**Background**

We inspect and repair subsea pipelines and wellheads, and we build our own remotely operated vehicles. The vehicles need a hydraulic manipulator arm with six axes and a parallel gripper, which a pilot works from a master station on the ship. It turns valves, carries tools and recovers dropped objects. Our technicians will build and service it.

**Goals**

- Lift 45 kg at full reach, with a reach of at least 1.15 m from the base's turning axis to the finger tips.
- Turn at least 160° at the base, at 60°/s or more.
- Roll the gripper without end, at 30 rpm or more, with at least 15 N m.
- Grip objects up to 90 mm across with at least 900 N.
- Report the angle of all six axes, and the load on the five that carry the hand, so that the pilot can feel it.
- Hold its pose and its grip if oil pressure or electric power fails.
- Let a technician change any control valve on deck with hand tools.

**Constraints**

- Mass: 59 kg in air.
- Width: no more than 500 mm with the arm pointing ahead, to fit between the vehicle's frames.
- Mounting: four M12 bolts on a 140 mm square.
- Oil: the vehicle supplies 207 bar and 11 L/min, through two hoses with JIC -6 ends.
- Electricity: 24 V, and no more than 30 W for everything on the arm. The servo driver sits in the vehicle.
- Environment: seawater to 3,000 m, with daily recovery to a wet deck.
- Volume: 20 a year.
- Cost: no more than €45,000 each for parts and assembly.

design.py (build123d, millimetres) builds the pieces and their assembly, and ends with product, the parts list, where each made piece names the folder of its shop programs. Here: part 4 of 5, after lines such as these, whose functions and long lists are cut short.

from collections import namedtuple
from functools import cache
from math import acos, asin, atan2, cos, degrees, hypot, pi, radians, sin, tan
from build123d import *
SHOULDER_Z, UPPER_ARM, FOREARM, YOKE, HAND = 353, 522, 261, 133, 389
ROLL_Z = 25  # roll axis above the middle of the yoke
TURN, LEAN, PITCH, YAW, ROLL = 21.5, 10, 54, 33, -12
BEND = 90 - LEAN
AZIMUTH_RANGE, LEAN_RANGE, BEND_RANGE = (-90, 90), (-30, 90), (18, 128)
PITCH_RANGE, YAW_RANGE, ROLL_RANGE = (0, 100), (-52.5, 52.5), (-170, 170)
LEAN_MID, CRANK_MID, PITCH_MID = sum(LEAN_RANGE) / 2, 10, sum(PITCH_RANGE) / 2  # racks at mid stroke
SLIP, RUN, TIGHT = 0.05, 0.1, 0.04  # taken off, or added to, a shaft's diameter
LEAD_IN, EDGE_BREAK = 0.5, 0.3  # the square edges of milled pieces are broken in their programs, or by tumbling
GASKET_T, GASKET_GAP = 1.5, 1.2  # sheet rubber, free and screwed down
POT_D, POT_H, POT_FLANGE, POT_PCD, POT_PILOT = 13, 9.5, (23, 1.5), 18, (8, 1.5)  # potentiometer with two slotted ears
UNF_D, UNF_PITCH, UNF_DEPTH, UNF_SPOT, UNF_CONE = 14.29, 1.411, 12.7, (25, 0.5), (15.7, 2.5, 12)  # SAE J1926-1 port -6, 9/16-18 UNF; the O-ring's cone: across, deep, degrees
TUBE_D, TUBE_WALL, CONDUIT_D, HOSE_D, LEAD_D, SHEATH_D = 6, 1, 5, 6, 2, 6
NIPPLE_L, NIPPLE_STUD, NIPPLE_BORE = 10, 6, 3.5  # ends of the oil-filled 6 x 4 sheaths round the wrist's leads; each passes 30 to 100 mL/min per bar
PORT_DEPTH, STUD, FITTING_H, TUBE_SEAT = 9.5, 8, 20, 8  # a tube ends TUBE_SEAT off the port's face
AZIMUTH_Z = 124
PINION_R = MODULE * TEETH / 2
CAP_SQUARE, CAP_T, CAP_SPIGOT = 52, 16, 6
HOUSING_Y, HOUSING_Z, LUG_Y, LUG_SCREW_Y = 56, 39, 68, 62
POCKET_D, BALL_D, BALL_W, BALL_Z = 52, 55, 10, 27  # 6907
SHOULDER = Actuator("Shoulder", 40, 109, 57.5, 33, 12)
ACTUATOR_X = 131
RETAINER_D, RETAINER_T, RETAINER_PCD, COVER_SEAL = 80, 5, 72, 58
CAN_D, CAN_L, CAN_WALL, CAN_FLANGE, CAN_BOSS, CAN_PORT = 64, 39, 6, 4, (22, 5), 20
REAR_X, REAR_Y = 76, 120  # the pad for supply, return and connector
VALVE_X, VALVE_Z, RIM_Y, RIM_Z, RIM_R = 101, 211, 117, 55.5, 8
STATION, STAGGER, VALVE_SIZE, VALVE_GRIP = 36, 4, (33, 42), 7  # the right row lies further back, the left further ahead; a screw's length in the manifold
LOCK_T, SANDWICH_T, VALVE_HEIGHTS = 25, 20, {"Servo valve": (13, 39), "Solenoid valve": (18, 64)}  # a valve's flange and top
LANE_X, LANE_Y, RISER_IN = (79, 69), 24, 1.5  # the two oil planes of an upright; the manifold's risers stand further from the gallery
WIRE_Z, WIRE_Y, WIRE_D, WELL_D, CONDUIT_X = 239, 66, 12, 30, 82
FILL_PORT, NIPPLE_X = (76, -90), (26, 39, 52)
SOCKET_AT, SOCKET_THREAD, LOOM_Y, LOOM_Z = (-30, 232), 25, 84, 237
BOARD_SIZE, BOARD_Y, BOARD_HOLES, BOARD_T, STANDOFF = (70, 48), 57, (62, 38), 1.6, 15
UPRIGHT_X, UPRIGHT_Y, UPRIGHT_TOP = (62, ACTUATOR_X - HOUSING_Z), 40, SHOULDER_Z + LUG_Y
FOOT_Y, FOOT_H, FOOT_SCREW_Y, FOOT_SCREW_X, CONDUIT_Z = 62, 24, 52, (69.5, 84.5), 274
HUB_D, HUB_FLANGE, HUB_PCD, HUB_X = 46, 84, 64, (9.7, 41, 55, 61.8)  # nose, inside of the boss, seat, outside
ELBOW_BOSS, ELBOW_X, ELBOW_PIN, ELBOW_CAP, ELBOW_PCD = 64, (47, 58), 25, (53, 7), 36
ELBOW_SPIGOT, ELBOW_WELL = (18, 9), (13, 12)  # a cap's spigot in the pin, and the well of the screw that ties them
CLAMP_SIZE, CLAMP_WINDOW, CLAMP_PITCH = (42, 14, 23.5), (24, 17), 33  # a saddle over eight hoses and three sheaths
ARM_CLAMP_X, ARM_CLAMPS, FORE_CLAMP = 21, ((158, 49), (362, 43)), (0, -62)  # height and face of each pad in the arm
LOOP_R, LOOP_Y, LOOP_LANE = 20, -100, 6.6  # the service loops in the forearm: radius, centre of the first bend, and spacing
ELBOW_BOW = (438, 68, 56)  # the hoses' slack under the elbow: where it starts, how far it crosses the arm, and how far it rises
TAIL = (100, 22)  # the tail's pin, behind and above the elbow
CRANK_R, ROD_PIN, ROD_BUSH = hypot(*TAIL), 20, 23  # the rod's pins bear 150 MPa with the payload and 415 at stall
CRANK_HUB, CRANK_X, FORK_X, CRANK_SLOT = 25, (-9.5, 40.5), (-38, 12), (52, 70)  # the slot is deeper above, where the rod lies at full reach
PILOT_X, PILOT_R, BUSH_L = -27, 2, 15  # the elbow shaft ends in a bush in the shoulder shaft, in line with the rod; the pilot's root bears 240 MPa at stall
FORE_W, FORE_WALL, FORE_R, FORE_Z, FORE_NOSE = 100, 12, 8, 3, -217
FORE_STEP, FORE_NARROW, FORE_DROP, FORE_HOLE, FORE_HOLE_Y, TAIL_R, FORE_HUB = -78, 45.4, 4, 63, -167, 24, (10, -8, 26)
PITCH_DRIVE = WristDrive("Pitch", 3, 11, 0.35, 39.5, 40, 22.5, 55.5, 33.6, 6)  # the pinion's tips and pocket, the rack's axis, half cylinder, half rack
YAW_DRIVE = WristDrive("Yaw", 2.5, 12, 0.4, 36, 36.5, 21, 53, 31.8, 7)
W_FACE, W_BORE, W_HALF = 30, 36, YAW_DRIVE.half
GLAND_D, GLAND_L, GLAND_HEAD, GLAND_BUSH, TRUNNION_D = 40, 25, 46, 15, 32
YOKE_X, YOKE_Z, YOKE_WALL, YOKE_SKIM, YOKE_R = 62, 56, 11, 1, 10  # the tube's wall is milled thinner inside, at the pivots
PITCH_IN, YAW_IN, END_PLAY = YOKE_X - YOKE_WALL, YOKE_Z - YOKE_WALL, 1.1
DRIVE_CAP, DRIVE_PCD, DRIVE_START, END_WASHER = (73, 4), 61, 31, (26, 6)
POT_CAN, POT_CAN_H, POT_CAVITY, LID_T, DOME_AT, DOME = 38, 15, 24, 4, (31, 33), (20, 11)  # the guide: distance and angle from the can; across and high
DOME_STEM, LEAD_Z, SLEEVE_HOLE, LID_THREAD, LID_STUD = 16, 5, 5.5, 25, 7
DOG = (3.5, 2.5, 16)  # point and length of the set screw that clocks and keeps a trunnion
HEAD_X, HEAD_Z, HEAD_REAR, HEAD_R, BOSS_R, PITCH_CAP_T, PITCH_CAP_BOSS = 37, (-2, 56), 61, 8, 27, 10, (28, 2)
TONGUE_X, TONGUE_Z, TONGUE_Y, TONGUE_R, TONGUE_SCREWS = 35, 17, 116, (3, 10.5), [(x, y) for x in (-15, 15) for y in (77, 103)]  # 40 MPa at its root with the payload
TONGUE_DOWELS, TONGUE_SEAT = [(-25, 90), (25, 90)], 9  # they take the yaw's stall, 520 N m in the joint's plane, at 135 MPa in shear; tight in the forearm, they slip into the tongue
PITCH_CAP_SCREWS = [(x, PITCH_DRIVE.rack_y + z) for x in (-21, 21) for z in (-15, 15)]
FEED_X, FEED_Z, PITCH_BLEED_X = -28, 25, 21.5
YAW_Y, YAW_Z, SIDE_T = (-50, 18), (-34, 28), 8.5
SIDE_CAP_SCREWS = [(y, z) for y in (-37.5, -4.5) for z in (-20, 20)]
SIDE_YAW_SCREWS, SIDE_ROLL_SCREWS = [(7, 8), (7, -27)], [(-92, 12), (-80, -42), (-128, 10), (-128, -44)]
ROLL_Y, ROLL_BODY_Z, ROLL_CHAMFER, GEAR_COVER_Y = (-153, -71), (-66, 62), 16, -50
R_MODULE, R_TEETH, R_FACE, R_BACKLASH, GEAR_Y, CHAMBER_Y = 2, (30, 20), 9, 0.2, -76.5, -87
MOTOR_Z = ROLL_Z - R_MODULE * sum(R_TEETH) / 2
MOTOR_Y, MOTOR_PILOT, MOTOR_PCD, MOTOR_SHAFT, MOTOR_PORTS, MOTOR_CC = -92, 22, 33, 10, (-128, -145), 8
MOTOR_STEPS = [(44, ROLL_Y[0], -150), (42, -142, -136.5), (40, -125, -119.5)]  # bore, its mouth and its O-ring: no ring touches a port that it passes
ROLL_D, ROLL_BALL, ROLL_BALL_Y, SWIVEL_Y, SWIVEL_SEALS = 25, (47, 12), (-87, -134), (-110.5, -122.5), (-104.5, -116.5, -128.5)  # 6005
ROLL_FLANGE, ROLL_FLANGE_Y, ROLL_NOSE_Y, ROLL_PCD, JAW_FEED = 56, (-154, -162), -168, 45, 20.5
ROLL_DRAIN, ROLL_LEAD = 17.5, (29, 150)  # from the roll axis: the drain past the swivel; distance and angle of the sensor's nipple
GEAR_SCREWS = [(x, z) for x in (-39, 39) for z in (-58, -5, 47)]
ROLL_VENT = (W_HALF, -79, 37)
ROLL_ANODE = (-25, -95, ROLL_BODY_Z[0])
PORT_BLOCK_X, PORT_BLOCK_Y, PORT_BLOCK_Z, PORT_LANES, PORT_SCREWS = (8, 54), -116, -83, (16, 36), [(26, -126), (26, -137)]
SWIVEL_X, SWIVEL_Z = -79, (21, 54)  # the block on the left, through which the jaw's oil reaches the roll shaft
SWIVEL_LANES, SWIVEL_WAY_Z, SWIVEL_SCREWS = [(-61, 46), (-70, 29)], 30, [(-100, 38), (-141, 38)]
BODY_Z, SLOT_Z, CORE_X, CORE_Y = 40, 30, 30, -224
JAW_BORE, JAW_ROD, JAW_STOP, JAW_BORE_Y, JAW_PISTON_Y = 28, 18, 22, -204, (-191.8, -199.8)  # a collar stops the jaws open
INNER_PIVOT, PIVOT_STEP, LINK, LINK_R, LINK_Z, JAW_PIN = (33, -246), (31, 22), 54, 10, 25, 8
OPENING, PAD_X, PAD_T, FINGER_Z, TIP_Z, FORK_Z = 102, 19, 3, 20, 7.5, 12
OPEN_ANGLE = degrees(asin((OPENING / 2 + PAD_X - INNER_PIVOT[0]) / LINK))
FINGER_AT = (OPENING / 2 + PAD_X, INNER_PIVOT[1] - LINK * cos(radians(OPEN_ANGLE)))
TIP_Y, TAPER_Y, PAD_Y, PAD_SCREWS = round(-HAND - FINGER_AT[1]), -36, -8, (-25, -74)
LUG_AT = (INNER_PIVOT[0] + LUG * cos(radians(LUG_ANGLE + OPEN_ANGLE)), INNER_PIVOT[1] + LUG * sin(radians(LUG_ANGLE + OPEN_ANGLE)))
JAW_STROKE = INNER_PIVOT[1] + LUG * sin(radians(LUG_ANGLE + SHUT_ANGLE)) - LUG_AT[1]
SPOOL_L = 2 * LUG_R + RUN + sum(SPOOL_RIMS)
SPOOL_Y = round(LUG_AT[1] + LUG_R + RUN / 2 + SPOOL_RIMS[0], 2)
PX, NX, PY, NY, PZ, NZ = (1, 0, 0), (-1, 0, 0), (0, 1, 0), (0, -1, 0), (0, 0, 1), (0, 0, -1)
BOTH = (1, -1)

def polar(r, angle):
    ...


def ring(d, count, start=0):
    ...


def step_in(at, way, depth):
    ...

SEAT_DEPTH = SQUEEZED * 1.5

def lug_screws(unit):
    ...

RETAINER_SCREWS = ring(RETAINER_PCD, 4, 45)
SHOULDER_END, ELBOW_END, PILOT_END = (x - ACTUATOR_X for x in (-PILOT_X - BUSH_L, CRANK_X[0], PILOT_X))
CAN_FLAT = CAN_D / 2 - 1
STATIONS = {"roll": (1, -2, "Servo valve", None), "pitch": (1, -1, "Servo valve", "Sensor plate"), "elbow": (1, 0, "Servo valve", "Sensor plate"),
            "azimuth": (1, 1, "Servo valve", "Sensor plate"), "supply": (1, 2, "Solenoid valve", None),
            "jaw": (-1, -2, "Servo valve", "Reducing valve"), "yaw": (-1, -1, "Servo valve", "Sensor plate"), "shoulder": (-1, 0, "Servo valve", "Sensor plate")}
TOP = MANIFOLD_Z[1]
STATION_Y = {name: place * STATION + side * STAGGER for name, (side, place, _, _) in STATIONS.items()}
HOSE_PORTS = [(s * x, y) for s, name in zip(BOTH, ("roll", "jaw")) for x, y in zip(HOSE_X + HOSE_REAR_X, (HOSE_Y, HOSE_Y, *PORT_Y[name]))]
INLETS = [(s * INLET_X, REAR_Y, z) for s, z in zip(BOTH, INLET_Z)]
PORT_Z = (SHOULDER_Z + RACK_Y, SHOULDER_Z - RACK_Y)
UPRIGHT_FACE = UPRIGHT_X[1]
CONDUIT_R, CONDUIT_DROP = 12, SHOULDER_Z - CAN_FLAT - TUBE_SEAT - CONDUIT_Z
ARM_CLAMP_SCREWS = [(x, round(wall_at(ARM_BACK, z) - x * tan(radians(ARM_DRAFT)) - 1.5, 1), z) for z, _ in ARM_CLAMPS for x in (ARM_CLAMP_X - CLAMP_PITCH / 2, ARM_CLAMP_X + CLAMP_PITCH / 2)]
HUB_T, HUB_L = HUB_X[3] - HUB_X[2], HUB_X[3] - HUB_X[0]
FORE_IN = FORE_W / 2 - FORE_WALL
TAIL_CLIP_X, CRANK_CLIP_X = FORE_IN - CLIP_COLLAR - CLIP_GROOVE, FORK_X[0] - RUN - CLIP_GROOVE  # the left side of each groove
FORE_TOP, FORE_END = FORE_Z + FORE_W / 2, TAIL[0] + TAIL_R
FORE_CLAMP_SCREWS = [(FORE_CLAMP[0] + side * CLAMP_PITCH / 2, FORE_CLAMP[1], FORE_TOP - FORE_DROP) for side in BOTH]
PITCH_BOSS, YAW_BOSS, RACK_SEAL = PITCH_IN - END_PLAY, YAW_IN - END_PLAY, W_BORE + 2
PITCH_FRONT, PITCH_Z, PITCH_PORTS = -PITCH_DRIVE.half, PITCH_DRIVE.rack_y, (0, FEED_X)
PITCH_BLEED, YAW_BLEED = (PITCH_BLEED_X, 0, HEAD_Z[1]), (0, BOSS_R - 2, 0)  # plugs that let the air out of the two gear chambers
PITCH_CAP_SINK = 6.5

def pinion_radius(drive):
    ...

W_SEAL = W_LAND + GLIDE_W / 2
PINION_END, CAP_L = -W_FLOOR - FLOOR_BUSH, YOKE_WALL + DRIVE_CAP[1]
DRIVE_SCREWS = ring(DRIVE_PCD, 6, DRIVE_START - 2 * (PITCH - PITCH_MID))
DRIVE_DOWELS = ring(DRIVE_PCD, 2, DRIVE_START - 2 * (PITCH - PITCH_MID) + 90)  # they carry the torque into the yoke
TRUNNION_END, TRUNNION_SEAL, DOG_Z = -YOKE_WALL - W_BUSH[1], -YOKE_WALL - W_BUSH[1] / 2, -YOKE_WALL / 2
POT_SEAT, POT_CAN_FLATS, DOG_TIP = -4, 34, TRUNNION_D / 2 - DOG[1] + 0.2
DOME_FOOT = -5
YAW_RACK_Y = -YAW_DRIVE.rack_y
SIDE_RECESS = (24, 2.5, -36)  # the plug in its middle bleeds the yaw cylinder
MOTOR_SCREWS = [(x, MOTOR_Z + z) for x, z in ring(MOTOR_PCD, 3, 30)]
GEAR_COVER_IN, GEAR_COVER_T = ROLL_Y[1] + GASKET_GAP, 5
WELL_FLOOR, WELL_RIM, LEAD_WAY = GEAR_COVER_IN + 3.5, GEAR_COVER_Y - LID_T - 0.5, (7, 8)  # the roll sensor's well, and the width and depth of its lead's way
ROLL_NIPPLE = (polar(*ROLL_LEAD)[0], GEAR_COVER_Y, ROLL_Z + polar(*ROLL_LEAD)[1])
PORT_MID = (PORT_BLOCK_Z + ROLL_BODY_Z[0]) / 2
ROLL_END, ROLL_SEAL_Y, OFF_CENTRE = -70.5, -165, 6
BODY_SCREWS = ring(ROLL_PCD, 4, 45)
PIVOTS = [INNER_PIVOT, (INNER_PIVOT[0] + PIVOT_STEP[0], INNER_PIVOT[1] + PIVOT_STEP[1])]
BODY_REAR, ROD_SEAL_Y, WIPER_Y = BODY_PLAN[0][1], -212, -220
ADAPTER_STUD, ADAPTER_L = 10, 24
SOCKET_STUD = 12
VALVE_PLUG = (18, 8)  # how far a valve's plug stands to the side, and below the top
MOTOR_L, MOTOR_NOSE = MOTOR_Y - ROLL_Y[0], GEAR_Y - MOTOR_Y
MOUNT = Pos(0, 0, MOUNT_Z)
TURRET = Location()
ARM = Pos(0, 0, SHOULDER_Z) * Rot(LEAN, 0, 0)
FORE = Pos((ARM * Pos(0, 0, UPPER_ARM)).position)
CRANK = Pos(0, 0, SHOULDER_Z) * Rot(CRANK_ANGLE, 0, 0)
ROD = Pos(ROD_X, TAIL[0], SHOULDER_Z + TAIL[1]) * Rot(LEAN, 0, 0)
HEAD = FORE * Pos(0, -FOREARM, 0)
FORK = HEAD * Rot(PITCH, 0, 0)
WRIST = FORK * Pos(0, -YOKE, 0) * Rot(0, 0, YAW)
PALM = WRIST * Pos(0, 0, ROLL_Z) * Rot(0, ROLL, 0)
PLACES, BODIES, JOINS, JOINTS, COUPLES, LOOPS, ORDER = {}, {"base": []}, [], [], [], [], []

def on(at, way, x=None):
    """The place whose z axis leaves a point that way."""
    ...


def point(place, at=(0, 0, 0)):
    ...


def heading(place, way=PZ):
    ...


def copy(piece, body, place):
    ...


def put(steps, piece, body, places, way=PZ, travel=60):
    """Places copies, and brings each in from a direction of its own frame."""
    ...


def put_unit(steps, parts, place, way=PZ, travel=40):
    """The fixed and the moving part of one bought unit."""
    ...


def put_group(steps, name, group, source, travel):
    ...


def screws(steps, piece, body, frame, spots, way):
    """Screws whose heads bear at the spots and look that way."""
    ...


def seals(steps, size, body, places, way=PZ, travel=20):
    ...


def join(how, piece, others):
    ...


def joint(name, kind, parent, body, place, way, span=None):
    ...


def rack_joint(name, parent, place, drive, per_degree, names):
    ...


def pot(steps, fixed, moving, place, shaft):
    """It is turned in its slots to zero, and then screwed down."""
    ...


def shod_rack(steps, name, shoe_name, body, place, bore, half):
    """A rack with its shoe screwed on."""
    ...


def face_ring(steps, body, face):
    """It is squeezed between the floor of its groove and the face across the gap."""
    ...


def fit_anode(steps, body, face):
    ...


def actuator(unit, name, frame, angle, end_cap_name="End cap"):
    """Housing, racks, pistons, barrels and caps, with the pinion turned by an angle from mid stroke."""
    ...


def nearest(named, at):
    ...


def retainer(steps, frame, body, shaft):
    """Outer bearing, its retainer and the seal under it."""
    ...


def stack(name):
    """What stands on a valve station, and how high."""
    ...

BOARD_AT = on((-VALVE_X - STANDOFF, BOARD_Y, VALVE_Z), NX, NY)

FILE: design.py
ELBOW_AIM = [85, 110, 100, 120, 80, 70, 0, 50]


def build_shoulder():
    group = []
    arm = put(group, "Upper arm", "upper arm", ARM)
    for (z, face), out in zip(ARM_CLAMPS, (-230, 230)):
        clamp = copy("Hose clamp", "upper arm", ARM * on((ARM_CLAMP_X, face, z), NY, PX))
        group.append({"put": [clamp], "path": [heading(ARM, move) for move in ((0, -28, 0), (-ARM_CLAMP_X, 0, 0), (0, 0, out))]})
    screws(group, "Cap screw M4x16", "upper arm", ARM, ARM_CLAMP_SCREWS, PY)
    hub = ARM * Rot(LEAN_MID, 0, 0) * on((-HUB_X[3], 0, 0), PX, PY)
    put(group, "Arm hub", "upper arm", hub, NZ, 55)
    face_ring(group, "upper arm", hub * Pos(0, 0, HUB_L))
    join("press", arm, put(group, "Dowel 10x20", "upper arm", [hub * Pos(x, y, LEAD_IN) for x, y in ring(HUB_PCD, 4, 45)], NZ, 25))
    screws(group, "Flat screw M8x20", "upper arm", hub, [(x, y, 0) for x, y in ring(HUB_PCD, 4)], NZ)
    join("press", arm, put(group, "Arm bush", "upper arm", ARM * on((HUB_X[3], 0, 0), NX, PY), NZ, 30))
    put_group(ORDER, "upper arm", group, heading(ARM), 150)
    group = []
    put(group, "Crank", "crank", CRANK)
    face_ring(group, "crank", CRANK * on((CRANK_X[1], 0, 0), PX))
    put_group(ORDER, "crank", group, heading(CRANK, PY), 120)
    joint("shoulder", "hinge", "turret", "upper arm", ARM, PX, [a - LEAN for a in LEAN_RANGE])
    joint("elbow", "hinge", "upper arm", "forearm", FORE, PX, [a - BEND for a in BEND_RANGE])
    joint("crank", "hinge", "turret", "crank", CRANK, PX, (BEND_RANGE[0] - BEND, LEAN_RANGE[1] - LEAN))
    drives = {}
    for name, body, follows, side, sign, angle in (("elbow", "crank", "crank", TURRET, 1, -CRANK_MID), ("shoulder", "upper arm", "shoulder", Rot(0, 0, 180), -1, LEAN_MID - LEAN)):
        frame = side * on((ACTUATOR_X, 0, SHOULDER_Z), PX, PY)
        group, racks, fittings, drives[name] = actuator(SHOULDER, name, frame, angle, "Stop cap" if name == "shoulder" else "End cap")
        shaft = put(group, name.capitalize() + " shaft", body, frame * Rot(0, 0, angle), PZ, 205)
        if name == "shoulder":
            join("press", shaft, put(group, "Plain bush", body, frame * Pos(0, 0, SHOULDER_END), NZ, 20))
        for rack_body, place, rack_name in racks:
            rack_joint(rack_body, "turret", place, follows, sign * radians(PINION_R), [rack_name, shaft])
        inner = put_unit(group, [("Ball bearing 6907 outer", "turret"), ("Ball bearing 6907 inner", body)], frame * on((0, 0, -BALL_Z), NZ), PZ, 140)
        join("press", inner[1], shaft)
        retainer(group, frame, body, shaft)
        lid = frame * Pos(0, 0, HOUSING_Z + RETAINER_T)
        pot(group, "turret", body, lid, shaft)
        seals(group, "58x2", "turret", frame * on((0, 0, 0.6 - HOUSING_Z), NZ), travel=125)
        put_group(ORDER, name + " actuator", group, heading(frame), 130)
        screws(ORDER, "Cap screw M6x25", "turret", frame, [(x, y, SHOULDER.lug - HOUSING_Z) for x, y in lug_screws(SHOULDER)], PZ)
        for x, e in zip(LANE_X, BOTH):
            for end, z in ((e, PORT_Z[0]), (-e, PORT_Z[1])):
                socket = put(ORDER, "Tube fitting", "turret", side * on((x, end * UPRIGHT_Y, z), (0, end, 0), PZ) * Rot(0, 0, 90), travel=12)
                start = side * on((ACTUATOR_X, end * (SHOULDER.cap + CAP_T + TUBE_SEAT), z), (0, 0, end), (0, end, 0))
                pipe = put(ORDER, ("Narrow" if e > 0 else "Wide") + " feed tube", "turret", start, PX, 30)
                join("crimp", pipe, [socket, nearest(fittings, point(start))])
        socket = put(ORDER, "Conduit fitting", "turret", side * on((UPRIGHT_FACE, 0, CONDUIT_Z), PX, PZ) * Rot(0, 0, 90), travel=12)
        seals(ORDER, "54x2", "turret", lid * Pos(0, 0, -0.6))
        group = []
        put(group, "Sensor can", "turret", lid)
        put(group, "Bonded washer", "turret", lid * Pos(0, 0, CAN_L + CAN_BOSS[1]), travel=10)
        screws(group, "Button screw M6x10", "turret", lid, [(0, 0, CAN_L + CAN_BOSS[1] + 1)], PZ)  # the bleed screw
        mouth = put(group, "Conduit fitting", "turret", lid * on((0, -CAN_FLAT, CAN_PORT), NY, PZ), travel=12)
        pipe = put(group, "Conduit", "turret", side * on((UPRIGHT_FACE + TUBE_SEAT, 0, CONDUIT_Z), NY, PX), NY, 20)
        join("crimp", pipe, [socket, mouth])
        put_group(ORDER, name + " sensor can", group, heading(frame), 30)
        screws(ORDER, "Cap screw M4x16", "turret", lid, [(x, y, CAN_FLANGE) for x, y in RETAINER_SCREWS], PZ)
    return drives


def wrist_rack(steps, drive, body, frame, half, angle, housing_name):
    """Bushes and rack of a pitch or yaw housing: axis along z, rack along x."""
    bushes = [put(steps, "Short lined bush", body, frame * Pos(0, 0, PINION_END), travel=90), put(steps, "Wrist bush", body, frame * on((0, 0, -half), NZ), travel=20)]
    join("press", housing_name, bushes)
    name, slid, group = drive.name.lower() + " rack", frame * Pos(-radians(angle) * pinion_radius(drive), drive.rack_y, 0), []
    name_of_rack = shod_rack(group, drive.name, "Yaw shoe" if drive is YAW_DRIVE else "Rack shoe", name, slid, W_BORE, drive.rack)
    ends = [slid * on((e * drive.rack, 0, 0), (e, 0, 0)) for e in BOTH]
    join("press", name_of_rack, put(group, "Wrist piston", name, ends, travel=10))
    put(group, "Piston seal 36", name, [end * Pos(0, 0, W_SEAL) for end in ends], travel=10)
    put_group(steps, name, group, heading(slid, NX), 120)  # a filler plug in the pinion's pocket carries the leading seal past the window
    return slid, name_of_rack


def sensor_lid(steps, body, rim):
    seals(steps, "25x1.5", body, rim * Pos(0, 0, -SEAT_DEPTH / 2))
    put(steps, "Sensor lid", body, rim, travel=12)


def wrist_pivot(drive, body, frame, inside, angle, slid, name_of_rack):
    """Pinion, gland and drive cap from one side of the yoke, trunnion and sensor from the other."""
    name, shaft, group = drive.name.lower(), frame * Rot(0, 0, angle), []
    pinion = put(group, drive.name + " pinion", "yoke", shaft)
    seals(group, "21.5x2", "yoke", shaft * Pos(0, 0, inside - 8), travel=30)
    put_group(ORDER, name + " pinion", group, heading(frame), 110)
    rack_joint(name + " rack", body, slid, name, radians(pinion_radius(drive)), [name_of_rack, pinion])
    boss, group = frame * Pos(0, 0, inside - END_PLAY), []
    gland = put(group, "Gland", body, boss)
    join("press", gland, [drive.name + " housing-1", put(group, "Lined bush", body, boss * Pos(0, 0, -GLAND_L), NZ, 20)])
    put_group(ORDER, name + " gland", group, heading(frame), 60)
    cap = shaft * Pos(0, 0, inside)
    join("press", "Yoke-1", put(ORDER, "Dowel 6x14", "yoke", [cap * Pos(x, y, CAP_L - 14) for x, y in DRIVE_DOWELS], travel=15))
    put(ORDER, "Drive cap", "yoke", cap, travel=25)
    screws(ORDER, "Cap screw M4x12", "yoke", cap, [(x, y, CAP_L) for x, y in DRIVE_SCREWS], PZ)
    put(ORDER, "End washer", "yoke", cap * Pos(0, 0, CAP_L), travel=10)
    screws(ORDER, "Flat screw M5x16", "yoke", cap, [(0, 0, CAP_L + END_WASHER[1])], PZ)
    can, group = CANS[name], []
    put(group, "Sensor trunnion", "yoke", can)
    seals(group, "21.5x2", "yoke", can * Pos(0, 0, TRUNNION_SEAL), NZ)
    put_group(ORDER, name + " trunnion", group, heading(can), 35)
    put(ORDER, "Dog screw", "yoke", can * on((-DOG_TIP - DOG[2], 0, DOG_Z), NX), travel=28)
    put(ORDER, "Lead sleeve", "yoke", can * on((POT_CAVITY / 2, 0, LEAD_Z), PX), NZ, SLEEVE_L + 2)
    pot(ORDER, "yoke", body, can * Pos(0, 0, POT_SEAT), drive.name + " housing-1")
    sensor_lid(ORDER, "yoke", can * Pos(0, 0, POT_CAN_H))


SLEEVE_L = DOME_AT[0] - POT_CAVITY / 2 - 4
CANS = {"pitch": FORK * on((-YOKE_X, 0, 0), NX, NY), "yaw": FORK * Pos(0, -YOKE, YOKE_Z) * Rot(0, 0, DOME_AT[1])}
SHEATH_ELBOWS = {name: can * on((DOME_AT[0], 0, DOME_FOOT), NZ, way) for (name, can), way in zip(CANS.items(), (NY, PY))}


def build_forearm():
    group, inner = [], []
    fore = put(group, "Forearm", "forearm", FORE)
    join("press", fore, put(group, "Lined flanged bush", "forearm", [FORE * on((s * FORE_NARROW, 0, 0), (s, 0, 0)) for s in BOTH], travel=15))
    frame = HEAD * on((0, 0, 0), PX, PY)
    slid, name = wrist_rack(inner, PITCH_DRIVE, "forearm", frame, PITCH_BOSS, PITCH - PITCH_MID, put(inner, "Pitch housing", "forearm", HEAD))
    seals(inner, "38x2", "forearm", HEAD * on((0, PITCH_FRONT + 0.6, PITCH_Z), NY))
    seals(inner, "6x1.5", "forearm", HEAD * on((FEED_X, PITCH_FRONT + 0.45, FEED_Z), NY))
    put(inner, "Pitch cap", "forearm", HEAD * Pos(0, PITCH_FRONT, 0), NY, 20)
    screws(inner, "Cap screw M6x16", "forearm", HEAD, [(x, PITCH_FRONT - PITCH_CAP_T + PITCH_CAP_SINK, z) for x, z in PITCH_CAP_SCREWS], NY)
    put(inner, "Plug M4", "forearm", [HEAD * on((-HEAD_X, PITCH_FRONT - PITCH_CAP_T / 2, FEED_Z), NX), HEAD * on(PITCH_BLEED, PZ)], travel=10)
    put(inner, "Hose fitting", "forearm", [HEAD * on((x, TONGUE_Y, FEED_Z), PY, PZ) for x in PITCH_PORTS], travel=12)
    put_group(group, "pitch cylinder", inner, NY, 100)
    screws(group, "Flat screw M8x30", "forearm", HEAD, [(x, y, FORE_TOP) for x, y in TONGUE_SCREWS], PZ)
    join("press", fore, put(group, "Dowel 10x20", "forearm", [HEAD * Pos(x, y, FORE_Z + FORE_IN - TONGUE_SEAT + LEAD_IN) for x, y in TONGUE_DOWELS], travel=25))
    put(group, "Hose clamp", "forearm", FORE * on((*FORE_CLAMP, FORE_Z + FORE_IN), NZ, PX), travel=100)
    screws(group, "Flat screw M4x16", "forearm", FORE, FORE_CLAMP_SCREWS, PZ)
    put_group(ORDER, "forearm", group, heading(ARM), 130)
    elbow = ARM * Pos(0, 0, UPPER_ARM) * Rot(-8, 0, 0)
    put(ORDER, "Elbow pin", "upper arm", elbow * on((0, 0, 0), PX, PY), travel=125)
    for s in BOTH:
        cap = elbow * on((s * ELBOW_X[1], 0, 0), (s, 0, 0), PY)
        put(ORDER, "Elbow cap", "upper arm", cap, travel=30)
        screws(ORDER, "Cap screw M5x16", "upper arm", cap, [(x, y, ELBOW_CAP[1]) for x, y in ring(ELBOW_PCD, 4)], PZ)
        screws(ORDER, "Cap screw M6x16", "upper arm", cap, [(0, 0, ELBOW_CAP[1] - ELBOW_WELL[1])], PZ)
    group = []
    rod = put(group, "Push rod", "push rod", ROD)
    join("press", rod, put(group, "Plain bush", "push rod", [ROD * on((-BUSH_L / 2, 0, z), PX) for z in (0, UPPER_ARM)], travel=25))
    put_group(ORDER, "push rod", group, PY, 90)
    join("press", "Crank-1", put(ORDER, "Crank pin", "crank", CRANK * Pos(0, CRANK_R, 0), PX, 56))
    put(ORDER, "E-clip", "crank", CRANK * on((CRANK_CLIP_X + SLIP, CRANK_R, 0), PX, PY), PX, 30)
    put(ORDER, "Short spacer", "forearm", FORE * on((0.2 - FORE_IN, *TAIL), PX, PY), PX, 50)
    put(ORDER, "Long spacer", "forearm", FORE * on((TAIL_CLIP_X - 0.2, *TAIL), NX, PY), PX, 50)
    join("press", fore, put(ORDER, "Tail pin", "forearm", FORE * Pos(0, *TAIL), NX, 100))
    put(ORDER, "E-clip", "forearm", FORE * on((TAIL_CLIP_X + SLIP, *TAIL), PX, PY), PX, 40)
    joint("rod", "hinge", "crank", "push rod", ROD, PX)
    LOOPS.append({"between": ["push rod", "forearm"], "at": point(ROD, (0, 0, UPPER_ARM)), "axis": list(PX)})
    joint("pitch", "hinge", "forearm", "yoke", HEAD, PX, [a - PITCH for a in PITCH_RANGE])
    group = []
    yoke = put(group, "Yoke", "yoke", FORK)
    join("press", yoke, put(group, "Cable guide", "yoke", [can * Pos(DOME_AT[0], 0, 0) for can in CANS.values()], travel=20))
    put(group, "Sheath elbow", "yoke", list(SHEATH_ELBOWS.values()), travel=15)
    put_group(ORDER, "yoke", group, heading(FORK, NY), 120)
    wrist_pivot(PITCH_DRIVE, "forearm", frame, PITCH_IN, PITCH - PITCH_MID, slid, name)

def build_wrist():
    group = []
    body = put(group, "Roll housing", "wrist", WRIST)
    for y in SWIVEL_SEALS:
        put(group, "Swivel seal 25", "wrist", WRIST * on((0, y, ROLL_Z), NY), travel=55)
    rings = [("Ball bearing 6005 outer", "wrist"), ("Ball bearing 6005 inner", "hand")]
    inner = []
    shaft = put(inner, "Roll shaft", "hand", PALM)
    lip = put(inner, "Lip seal", "wrist", WRIST * on((0, ROLL_Y[0], ROLL_Z), PY), travel=95)
    front = put_unit(inner, rings, PALM * on((0, ROLL_BALL_Y[1], 0), NY), NZ, 90)
    seals(inner, "24.5x2", "hand", PALM * on((0, ROLL_SEAL_Y, 0), NY))
    put(inner, "Plug M4", "hand", [PALM * on((OFF_CENTRE, ROLL_NOSE_Y, 0), NY), PALM * on((ROLL_FLANGE / 2 - 0.2, sum(ROLL_FLANGE_Y) / 2, 0), PX)], travel=10)
    put_group(group, "roll shaft", inner, heading(WRIST, NY), 100)
    rear = put_unit(group, rings, PALM * on((0, ROLL_BALL_Y[0], 0), NY), NZ, 40)
    join("press", body, [front[0], rear[0], lip])
    join("press", shaft, [front[1], rear[1]])
    spin = Rot(0, 0, (180 - ROLL * R_TEETH[0]) / R_TEETH[1])
    nose = WRIST * on((0, MOTOR_Y, MOTOR_Z), PY, PX)
    motor = [copy("Roll motor", "wrist", nose), copy("Roll motor shaft", "roll motor", nose * spin)]
    inner = [{"put": motor}]
    for bore, _, y in MOTOR_STEPS:
        seals(inner, f"{bore - 3.5}x2", "wrist", WRIST * on((0, y, MOTOR_Z), PY), travel=80)
    put_group(group, "roll motor", inner, heading(WRIST, NY), 90)
    screws(group, "Flat screw M4x12", "wrist", WRIST, [(x, CHAMBER_Y, z) for x, z in MOTOR_SCREWS], PY)
    pinion = put(group, "Motor pinion", "roll motor", nose * spin * Pos(0, 0, MOTOR_NOSE - R_FACE), travel=25)
    join("press", pinion, motor[1])
    wheel = put(group, "Roll gear", "hand", PALM * on((0, GEAR_Y, 0), NY, PX), NZ, 30)
    put(group, "Locknut KM4", "hand", PALM * on((0, GEAR_Y, 0), PY), travel=15)
    put(group, "Gear gasket", "wrist", WRIST * on((0, GEAR_COVER_IN + (GASKET_T - GASKET_GAP) / 2, 0), NY, PX), NZ, 15)
    put(group, "Gear cover", "wrist", WRIST, PY, 15)
    screws(group, "Cap screw M4x12", "wrist", WRIST, [(x, GEAR_COVER_IN + GEAR_COVER_T, z) for x, z in GEAR_SCREWS], PY)
    pot(group, "wrist", "hand", WRIST * on((0, WELL_FLOOR, ROLL_Z), PY, NX), shaft)
    sensor_lid(group, "wrist", WRIST * on((0, WELL_RIM, ROLL_Z), PY))
    put(group, "Sheath nipple", "wrist", WRIST * on(ROLL_NIPPLE, PY), travel=10)
    put(group, "Case relief valve", "wrist", WRIST * on(ROLL_VENT, PX), travel=10)
    fit_anode(group, "wrist", WRIST * on(ROLL_ANODE, NZ))
    inner = []
    put(inner, "Port block", "wrist", WRIST)
    seals(inner, "6x1.5", "wrist", [WRIST * Pos(PORT_LANES[0], y, ROLL_BODY_Z[0] - 0.45) for y in MOTOR_PORTS])
    put(inner, "Plug M8", "wrist", WRIST * on((PORT_BLOCK_X[1], MOTOR_PORTS[1], PORT_MID), PX), travel=10)
    put(inner, "Hose fitting", "wrist", [WRIST * on((x, PORT_BLOCK_Y, PORT_MID), PY, PZ) for x in PORT_LANES], travel=12)
    put_group(group, "port block", inner, heading(WRIST, NZ), 15)
    screws(group, "Cap screw M5x25", "wrist", WRIST, [(x, y, PORT_BLOCK_Z) for x, y in PORT_SCREWS], NZ)
    frame, inner = WRIST * on((0, 0, 0), NZ, PX), []
    slid, name = wrist_rack(inner, YAW_DRIVE, "wrist", frame, YAW_BOSS, YAW, put(inner, "Yaw housing", "wrist", WRIST))
    seals(inner, "38x2", "wrist", [WRIST * on((s * (W_HALF - 0.6), YAW_RACK_Y, 0), (s, 0, 0)) for s in BOTH])
    put(inner, "Plug M4", "wrist", WRIST * on(step_in(YAW_BLEED, NY, RUN), PY), travel=10)
    put_group(group, "yaw cylinder", inner, heading(WRIST, PY), 30)
    for s, hand in zip(BOTH, ("Right", "Left")):
        put(group, hand + " side plate", "wrist", WRIST * Pos(s * W_HALF, 0, 0), (s, 0, 0), 15)
        screws(group, "Flat screw M6x20", "wrist", WRIST, [(s * (W_HALF + SIDE_T), y, z) for y, z in SIDE_CAP_SCREWS], (s, 0, 0))
        screws(group, "Button screw M6x20", "wrist", WRIST, [(s * (W_HALF + SIDE_T), y, z) for y, z in SIDE_YAW_SCREWS + SIDE_ROLL_SCREWS], (s, 0, 0))
        put(group, "Plug M4", "wrist", WRIST * on((s * (W_HALF + SIDE_T - SIDE_RECESS[1]), SIDE_RECESS[2], 0), (s, 0, 0)), travel=10)
    put(group, "Yaw elbow", "wrist", YAW_ELBOWS, travel=10)
    inner = []
    put(inner, "Swivel block", "wrist", WRIST)
    seals(inner, "6x1.5", "wrist", [WRIST * on((-W_HALF - 0.45, y, SWIVEL_WAY_Z), PX) for y in SWIVEL_Y])
    put(inner, "Plug M4", "wrist", WRIST * on((SWIVEL_LANES[0][0], SWIVEL_Y[0], SWIVEL_Z[0]), NZ), travel=10)
    put(inner, "Hose fitting", "wrist", [WRIST * on((x, ROLL_Y[1], z), PY, PX) for x, z in SWIVEL_LANES], travel=12)
    put_group(group, "swivel block", inner, heading(WRIST, NX), 30)
    screws(group, "Cap screw M5x30", "wrist", WRIST, [(SWIVEL_X + 5.5, y, z) for y, z in SWIVEL_SCREWS], NX)
    put_group(ORDER, "wrist", group, heading(FORK, NY), 110)
    joint("yaw", "hinge", "yoke", "wrist", WRIST, PZ, [a - YAW for a in YAW_RANGE])
    wrist_pivot(YAW_DRIVE, "wrist", frame, YAW_IN, YAW, slid, name)
    joint("roll", "hinge", "wrist", "hand", PALM, PY, [a - ROLL for a in ROLL_RANGE])
    joint("roll motor", "hinge", "wrist", "roll motor", nose, PZ)
    COUPLES.append({"follows": "roll motor", "drive": "roll", "ratio": -R_TEETH[0] / R_TEETH[1], "between": [pinion, wheel]})


YAW_ELBOWS = [WRIST * on((s * (W_HALF + SIDE_T / 2), YAW_RACK_Y, YAW_Z[1]), PZ, PY) for s in BOTH]


def build_gripper():
    group, inner = [], []
    body = put(group, "Gripper body", "hand", PALM)
    put(group, "Rod seal 18", "hand", PALM * on((0, ROD_SEAL_Y, 0), NY), travel=20)
    put(group, "Rod wiper 18", "hand", PALM * on((0, WIPER_Y, 0), NY), travel=20)
    seals(group, "5x1.5", "hand", PALM * on((JAW_FEED, ROLL_FLANGE_Y[1] - 0.45, 0), PY))
    put(group, "Plug M4", "hand", PALM * on((CORE_X, JAW_BORE_Y + 2, 0), PX), travel=10)
    put(inner, "Jaw piston", "jaw piston", PALM)
    put(inner, "Piston seal 28", "jaw piston", PALM * on((0, sum(JAW_PISTON_Y) / 2, 0), PY), travel=20)
    put_group(group, "jaw piston", inner, heading(PALM, PY), 130)
    put_group(ORDER, "gripper body", group, heading(PALM, NY), 30)
    screws(ORDER, "Cap screw M5x60", "hand", PALM, [(x, CORE_Y + 8.5, z) for x, z in BODY_SCREWS], NY)
    put(ORDER, "Jaw spool", "jaw piston", PALM * on((0, SPOOL_Y, 0), NY), travel=35)
    put(ORDER, "Lock nut M8", "jaw piston", PALM * on((0, SPOOL_Y - SPOOL_L, 0), NY), travel=15)
    joint("grip", "slide", "hand", "jaw piston", PALM * Pos(0, SPOOL_Y, 0), PY, (0, round(JAW_STROKE, 2)))
    for hand, side in (("right", PALM), ("left", PALM * Rot(0, 180, 0))):
        finger, links = side * Pos(*FINGER_AT, 0), [side * Pos(x, y, 0) * Rot(0, 0, OPEN_ANGLE) for x, y in PIVOTS]
        for kind, link in zip(("Inner", "Outer"), links):
            put(ORDER, kind + " link", f"{hand} {kind.lower()} link", link, (*polar(1, -OPEN_ANGLE), 0), 70)
            join("press", body, put(ORDER, "Dowel 8x80", "hand", link * Pos(0, 0, -BODY_Z), travel=95))
            joint(f"{hand} {kind.lower()} link", "hinge", "hand", f"{hand} {kind.lower()} link", link, PZ)
        inner = []
        put(inner, "Finger", hand + " finger", finger)
        put(inner, "Finger pad", hand + " finger", finger, NX, 10)
        screws(inner, "Flat screw M4x8", hand + " finger", finger, [(-PAD_X, y, 0) for y in PAD_SCREWS], NX)
        put_group(ORDER, hand + " finger", inner, heading(links[0], NY), 60)
        join("press", BODIES[hand + " inner link"][0], put(ORDER, "Dowel 8x50", hand + " inner link", finger * Pos(0, 0, -LINK_Z), travel=60))
        join("press", BODIES[hand + " outer link"][0], put(ORDER, "Dowel 8x40", hand + " outer link", finger * Pos(*PIVOT_STEP, -FINGER_Z), travel=50))
        joint(hand + " finger", "hinge", hand + " inner link", hand + " finger", finger, PZ)
        LOOPS.append({"between": [hand + " outer link", hand + " finger"], "at": point(finger, (*PIVOT_STEP, 0)), "axis": heading(side)})
        LOOPS.append({"type": "slot", "between": ["jaw piston", hand + " inner link"], "at": point(side, (*LUG_AT, 0)), "axis": heading(side), "along": heading(side, PX)})


# ================================================================ hoses and leads
def via(body, frame, at, way):
    return [body, point(frame, at), heading(frame, tuple(Vector(way).normalized()))]


def cable(d, finish, points):
    return {"d": d, "finish": finish, "through": points}


ROWS = (HOSE_D / 2, 1.5 * HOSE_D, HOSE_D * (1.5 + sin(radians(60))))  # off a clamp's wall: two rows of hoses, and the sheaths nested on them


def up_the_arm(x, off):
    """Through the three clamps, x from their middle and off from the wall. Under the elbow's pin it crosses the arm in a slack bow, which the straight elbow draws out."""
    (start, across, rise), back = ELBOW_BOW, ARM_CLAMPS[1][1] - off
    y, z, r = FORE_CLAMP[1] + CLAMP_SIZE[1] / 2, FORE_Z + FORE_IN - off, LOOP_R + ROWS[2] - off
    bow = [((ARM_CLAMP_X + x, back, start), PZ), ((ARM_CLAMP_X / 2 + x, back - across / 2, start + r), (-0.3, -1, 0)), ((x, back - across, start + rise), PZ)]
    return [*[via("upper arm", ARM, (ARM_CLAMP_X + x, face - off, high), PZ) for high, face in ARM_CLAMPS], *[via("upper arm", ARM, *p) for p in bow],
            via("forearm", FORE, (x, y + r, z - r), PZ), via("forearm", FORE, (x, y, z), NY), via("forearm", FORE, (x, y - CLAMP_SIZE[1], z), NY)]


def hose(socket, column, row, finish, rest):
    """From a fitting on the manifold, under the shoulder and round it in a loop that pays out as it moves, up the arm and on."""
    outlet = Pos(*HOSE_PORTS[socket], TOP) * Rot(0, 0, ELBOW_AIM[socket])
    x, r = 16.5 + 6.5 * column, 65 - 7 * row
    return cable(HOSE_D, finish, [
        via("turret", outlet, (ELBOW_REACH, 0, ELBOW_H), PX), via("turret", TURRET, (x, 0, SHOULDER_Z - r), PY), via("turret", TURRET, (x, r + 52, SHOULDER_Z + 12), PZ),
        via("upper arm", ARM, (x, r - 4, r + 30), (0, -1, 0.8)), *up_the_arm(clamp_x(column), ROWS[row]), *rest])


def clamp_x(column):
    return HOSE_D * (column - 1.5)


def service_loop(x, off, lane, out, last=15):
    """Ahead of the forearm's clamp, which is the last to hold it, a line to the wrist folds back in an S, in a lane of its own, and runs on
    loose along the floor and under the pitch axis. The S pays out 160 mm or more; pitch and yaw together draw 110 at most."""
    floor = FORE_Z - FORE_IN + HOSE_D / 2 + 0.2
    high, low = FORE_Z + FORE_IN - off - LOOP_R, floor + LOOP_R
    back, side = LOOP_Y + (4 * LOOP_R ** 2 - (high - low) ** 2) ** 0.5, lane * LOOP_LANE
    fan = (side - x) / LOOP_R
    path = [((x + 0.4 * (side - x), LOOP_Y, high + LOOP_R), (0.5 * fan, -1, 0)), ((x + 0.9 * (side - x), LOOP_Y - LOOP_R, high), (0.15 * fan, 0, -1)),
            ((side, LOOP_Y, high - LOOP_R), PY), ((side, (LOOP_Y + back) / 2, (high + low) / 2), (0, high - low, back - LOOP_Y)),
            ((side, back, low + LOOP_R), PY), ((side, back + LOOP_R, low), NZ), ((side, back, floor), NY)]
    return [via("forearm", FORE, *p) for p in path] + [via("forearm", HEAD, (out, y, floor), NY) for y in (70, last)]


def hoses():
    runs = []
    for socket, (x, column) in enumerate(zip(PITCH_PORTS[::-1], (0, 1))):
        runs.append(hose(socket, column, 0, BLACK_HOSE, [via("forearm", HEAD, (x, TONGUE_Y + FERRULE, FEED_Z), NY)]))

    def wrist_hose(socket, column, row, finish, lane, out, rest):
        runs.append(hose(socket, column, row, finish, service_loop(clamp_x(column), ROWS[row], lane, out) + rest))

    for k, x in enumerate(PORT_LANES):
        wrist_hose(3 - k, 2 + k, 1, BLACK_HOSE, 4 + k, 18 + 7 * k, [
            via("yoke", FORK, (33 + 7 * k, -100, -40), (0.45, -1, 0)), via("yoke", FORK, (51 + 6 * k, -132, -47), (0.55, -1, -0.6)),
            via("wrist", WRIST, (x + 6 - 2 * k, GEAR_COVER_Y - 14, PORT_MID), (-0.3, -1, -0.1)), via("wrist", WRIST, (x, PORT_BLOCK_Y + FERRULE, PORT_MID), NY)])
    for k, (x, z) in enumerate(SWIVEL_LANES):
        wrist_hose(4 + k, (3, 0)[k], k, ORANGE_HOSE, (3, -2)[k], (11, -20)[k], [
            via("yoke", FORK, ((16, -38)[k], (-78, -85)[k], (29, 32)[k]), ((0.6, -0.3)[k], -1, 0.4)), via("wrist", YAW_ELBOWS[k], (YAW_ELBOW[1], 0, YAW_ELBOW[0]), NX)])
        wrist_hose(6 + k, 2 - k, k, ORANGE_HOSE, (1, -1)[k], (-7, -13.5)[k], [
            via("yoke", FORK, ((-24, -42)[k], -85, 38), (-0.45, -1, 0.1)),
            via("yoke", FORK, ((-44, -128, 41), (-57, -132, 37))[k], ((-0.35, -1, 0.1), (-0.15, -1, -0.1))[k]), via("wrist", WRIST, (x, ROLL_Y[1] + FERRULE, z), NY)])
    for x, y, z in INLETS:
        runs.append(cable(11, BLACK_HOSE, [via("turret", TURRET, (x, y + ADAPTER_L - UNF_SPOT[1], z), PY), via("base", TURRET, (x / 2, y + 250, AZIMUTH_Z), (0, 1, -0.5))]))
    return runs


# Sockets on the junction board, row by row: what plugs in, and where.
SERVOS = [name for name in STATIONS if name != "supply"]
SENSED = [name for name, station in STATIONS.items() if station[3] == "Sensor plate"]
AXES = ["azimuth", "shoulder", "elbow", "pitch", "yaw", "roll"]
SOCKETS = {(kind, name): ((k - (len(names) - 1) / 2) * step, y) for kind, names, step, y in
           (("valve", SERVOS + ["supply"], 7.5, 11.5), ("angle", AXES, 10, 3.5), ("pressure", SENSED, 12, -4.5)) for k, name in enumerate(names)}
MAIN_SOCKET = (0, -17)
WIRE_SLOTS = ring(8.8, 10) + ring(3, 3)


def to_board(socket):
    x, y = SOCKETS[socket]
    return [via("turret", BOARD_AT, (x, y, 30), NZ), via("turret", BOARD_AT, (x, y, BOARD_T), NZ)]


def across(slot, socket, start):
    """Through the manifold's wire way, over the board's edge and down on a socket."""
    dy, dz = WIRE_SLOTS[slot]
    return [via("turret", TURRET, (x, WIRE_Y + dy, WIRE_Z + dz), NX) for x in (start, -VALVE_X)] + [
        via("turret", TURRET, (-VALVE_X - 48, WIRE_Y + dy, WIRE_Z + 1), NX), *to_board(socket)]


def from_bay(side, y, slot, socket):
    """From under a valve cover, along its roof."""
    if side < 0:
        return [via("turret", TURRET, (-VALVE_X - 74, y + 28, WIRE_Z - 1), PY), *to_board(socket)]
    dy = WIRE_SLOTS[slot][0]
    roof = [via("turret", TURRET, (VALVE_X + 78 + dy, y + 18, WIRE_Z - 2), PY), via("turret", TURRET, (VALVE_X + 78 + dy, WIRE_Y - 16, WIRE_Z - 2), PY)] if y < STATION else []
    return roof + [via("turret", TURRET, (VALVE_X + 44 + dy, WIRE_Y + dy, WIRE_Z - 1), NX)] + across(slot, socket, VALVE_X)


def leads():
    runs, sheaths, slots = [], [], iter(range(len(WIRE_SLOTS)))
    for name, (side, _, kind, _) in STATIONS.items():
        y, high = STATION_Y[name], stack(name)[-1][1] + VALVE_HEIGHTS[kind][1] - VALVE_PLUG[1]
        face = on((side * VALVE_X, y, VALVE_Z), (side, 0, 0), (0, side, 0))
        runs.append([via("turret", face, (0, VALVE_PLUG[0], high), PY), *from_bay(side, y, next(slots) if side > 0 else 0, ("valve", name))])
        if name in SENSED:
            runs.append([via("turret", face, (8 * side, 27, LOCK_T + SANDWICH_T / 2 + 4), PZ), via("turret", face, (8 * side, 28, 60), PZ), *from_bay(side, y, next(slots) if side > 0 else 0, ("pressure", name))])
    lid = HOUSING_Z + RETAINER_T
    for name, side, frame in (("elbow", 1, TURRET), ("shoulder", -1, Rot(0, 0, 180))):
        x = ACTUATOR_X + lid + CAN_PORT
        path = [((x - CAN_PORT + POT_H, 0, SHOULDER_Z), PX), ((x, 0, SHOULDER_Z - 12), NZ), ((x, 0, CONDUIT_Z + CONDUIT_R), NZ), ((x - CONDUIT_R, 0, CONDUIT_Z), NX),
                ((CONDUIT_X + 6, 0, CONDUIT_Z), NX), ((CONDUIT_X - 1, 0, CONDUIT_Z - 7), NZ), ((CONDUIT_X - 1, 0, WIRE_Z + 6), NZ), ((CONDUIT_X + 6, 0, WIRE_Z - 1), PX), ((VALVE_X + 20, STAGGER, WIRE_Z), PX),
                ((VALVE_X + 45, STAGGER, WIRE_Z), PX)]
        runs.append([via("turret", frame, *p) for p in path] + from_bay(side, 0, next(slots) if side > 0 else 0, ("angle", name)))
    path = [((0, 0, AZIMUTH_Z + lid + POT_H), PZ), ((0, 0, WIRE_Z - 14), PZ), ((0, 14, WIRE_Z), PY), ((0, WIRE_Y - 10, WIRE_Z), PY)]
    runs.append([via("turret", TURRET, *p) for p in path] + across(next(slots), ("angle", "azimuth"), -12))
    for k, (name, lane, out) in enumerate((("pitch", -5, -33), ("roll", -3, -26.5), ("yaw", 2, 4.5))):
        x = HOSE_D * (k - 1)
        if name == "roll":
            well = lambda r, y: (polar(r, ROLL_LEAD[1])[0], y, ROLL_Z + polar(r, ROLL_LEAD[1])[1])
            outward = (polar(1, ROLL_LEAD[1])[0], 0, polar(1, ROLL_LEAD[1])[1])
            inside = [via("wrist", WRIST, well(POT_D / 2, WELL_FLOOR + 2.5), outward), via("wrist", WRIST, well(ROLL_LEAD[0] - 7, WELL_FLOOR - 1), outward),
                      via("wrist", WRIST, well(ROLL_LEAD[0], WELL_FLOOR + 6), PY)]
            outside = [via("wrist", WRIST, step_in(ROLL_NIPPLE, PY, NIPPLE_L), PY), via("wrist", WRIST, (-30, -8, 33), (-0.1, 1, -0.1)), via("yoke", FORK, (-30, -85, 24), (0, 1, -0.4))]
        else:
            inside = [via("yoke", CANS[name], *p) for p in (((POT_D / 2, 0, LEAD_Z - 1), PX), ((DOME_AT[0] - 6, 0, LEAD_Z), PX), ((DOME_AT[0], 0, LEAD_Z - 6), NZ))]
            inside.append(via("yoke", SHEATH_ELBOWS[name], (0, 0, SHEATH_ELBOW[0] - 3), PZ))
            outside = [via("yoke", SHEATH_ELBOWS[name], (SHEATH_ELBOW[1], 0, SHEATH_ELBOW[0]), PX)] + [via("yoke", FORK, (4, -72, 24), (-0.1, 1, -0.8))] * (name == "yaw")
        arm = up_the_arm(x, ROWS[2]) + service_loop(x, ROWS[2], lane, out, 42 if name == "pitch" else 15)
        outside += [[body, at, [-v for v in way]] for body, at, way in arm[::-1]]
        outside += [via("upper arm", ARM, (ARM_CLAMP_X + x + 8, 47, 82), (0.3, 1, -0.9)), via("turret", TURRET, (43 + SHEATH_D * k, 95, SHOULDER_Z - 10), NZ),
                    via("turret", TURRET, (NIPPLE_X[k], WIRE_Y, TOP + NIPPLE_L), NZ)]
        sheaths.append(outside)
        runs.append(inside + outside + [via("turret", TURRET, (NIPPLE_X[k], WIRE_Y, WIRE_Z + 7), NZ), *across(next(slots), ("angle", name), NIPPLE_X[k] - 12)])
    looms = [[via("turret", TURRET, (SOCKET_AT[0] + 2, REAR_Y - SOCKET_STUD, LOOM_Z + dz), NY), via("turret", TURRET, (SOCKET_AT[0] - 13, LOOM_Y - 1, WIRE_Z + dz), NX),
              via("turret", TURRET, (-VALVE_X - 48, LOOM_Y - 1, WIRE_Z + dz), NX), via("turret", BOARD_AT, (MAIN_SOCKET[0] + 4 * dz, MAIN_SOCKET[1], 34), NZ),
              via("turret", BOARD_AT, (MAIN_SOCKET[0] + 4 * dz, MAIN_SOCKET[1], BOARD_T), NZ)] for dz in (-2, 2)]
    return [cable(d, BLACK_HOSE, run) for d, group in ((LEAD_D, runs), (3.5, looms), (SHEATH_D, sheaths)) for run in group]


def copies(piece, shape):
    return [shape.moved(MOUNT * place) for place in PLACES[piece]]


# ================================================================ materials
ALUMINIUM, STRONG_ALUMINIUM, CAST = "aluminium 6061-T6", "aluminium 7075-T6", "aluminium A356"
STAINLESS, GEAR_STEEL, TOUGH_STEEL = "stainless steel 316", "case-hardening steel 16MnCr5", "alloy steel 42CrMo4"
PIN_STEEL = "stainless steel 17-4PH"
BRONZE, ACETAL, LAMINATE, RUBBER, POLYURETHANE = "phosphor bronze", "acetal (POM)", "phenolic laminate", "rubber NBR", "TPU"
BLACK, GREY, OLIVE, CLEAR_ANODISED = "#2b2b26 anodised aluminium", "#565a5c anodised aluminium", "#3d3a2c anodised aluminium", "aluminium"
ORANGE_HOSE, BLACK_HOSE = "#d9772b plastic", "black rubber"
DARK_PAINT, GREY_PAINT, BRIGHT, GOLDEN, OILED, NITRILE = "#414340 paint", "#545650 paint", "stainless steel", "bronze", "steel", "black rubber"
MADE = {
    (ALUMINIUM, BLACK): ["Base flange", "Base drum", "Azimuth housing", "Shoulder housing", "End cap", "Stop cap", "Bearing retainer", "Manifold", "Upright"],
    (GEAR_STEEL, "nickel"): ["Azimuth post", "Shoulder shaft", "Elbow shaft", "Pitch pinion", "Yaw pinion"],
    (GEAR_STEEL, OILED): ["Azimuth rack", "Shoulder rack", "Pitch rack", "Yaw rack"],
    (BRONZE, GOLDEN): ["Piston", "Wrist bush", "Wrist piston", "Rack shoe", "Yaw shoe", "Gland"],
    (LAMINATE, "#4a3322 plastic"): ["Arm bush", "Azimuth shoe", "Shoulder shoe"],
    (ALUMINIUM, CLEAR_ANODISED): ["Azimuth barrel", "Shoulder barrel", "Gripper body"],
    (ALUMINIUM, OLIVE): ["Sensor can"],
    (CAST, GREY_PAINT): ["Valve cover"],
    (RUBBER, NITRILE): ["Cover gasket", "Gear gasket"],
    ("FR4", "green"): ["Junction board"],
    (STAINLESS, BRIGHT): ["Narrow feed tube", "Wide feed tube", "Right azimuth tube", "Left azimuth tube", "Conduit", "Elbow pin", "End washer", "Roll shaft", "Finger", "Finger pad",
                          "Azimuth tie rod", "Shoulder tie rod",  # cold-drawn bolt stock, class A4-80, with a yield of 600 MPa
                          "Arm hub", "Crank", "Crank pin", "Tail pin", "Drive cap", "Jaw piston", "Jaw spool"],  # these seven are bought as super duplex 2507, with a yield of 550 MPa, and cut like 316
    (CAST, DARK_PAINT): ["Upper arm"],
    (STRONG_ALUMINIUM, BLACK): ["Push rod", "Elbow cap"],
    (ACETAL, "black plastic"): ["Short spacer", "Long spacer", "Hose clamp"],
    (ALUMINIUM, GREY): ["Forearm", "Sensor lid", "Cable guide", "Yoke", "Yaw housing", "Roll housing", "Gear cover", "Port block", "Swivel block"],
    (STRONG_ALUMINIUM, GREY): ["Pitch housing", "Pitch cap", "Sensor trunnion", "Right side plate", "Left side plate"],
    (TOUGH_STEEL, OILED): ["Roll gear", "Motor pinion"],
    (STRONG_ALUMINIUM, CLEAR_ANODISED): ["Inner link", "Outer link"],
}
MATERIAL = {name: material for (material, _), names in MADE.items() for name in names}
ELBOW_H, ELBOW_REACH, YAW_ELBOW, SHEATH_ELBOW, FERRULE = 36, 13, (8, 14), (13, 10), 18


def thread(male, d, pitch, start, end):
    return {"male": male, "d": d, "pitch": pitch, "from": list(start), "to": list(end)}


def stud(d, pitch, length):
    return [thread(True, d, pitch, (0, 0, 0), (0, 0, -length))]


def threads_in(holes, d):
    return [thread(False, h.d, h.pitch, h.at, step_in(h.at, h.way, h.depth)) for h in holes if h.kind.startswith("tap") and h.d == d]


def bought(name, grams, material=STAINLESS, finish=BRIGHT, threads=None):
    return {"bought": name, "material": material, "finish": finish, "grams": grams} | ({"threads": threads} if threads else {})
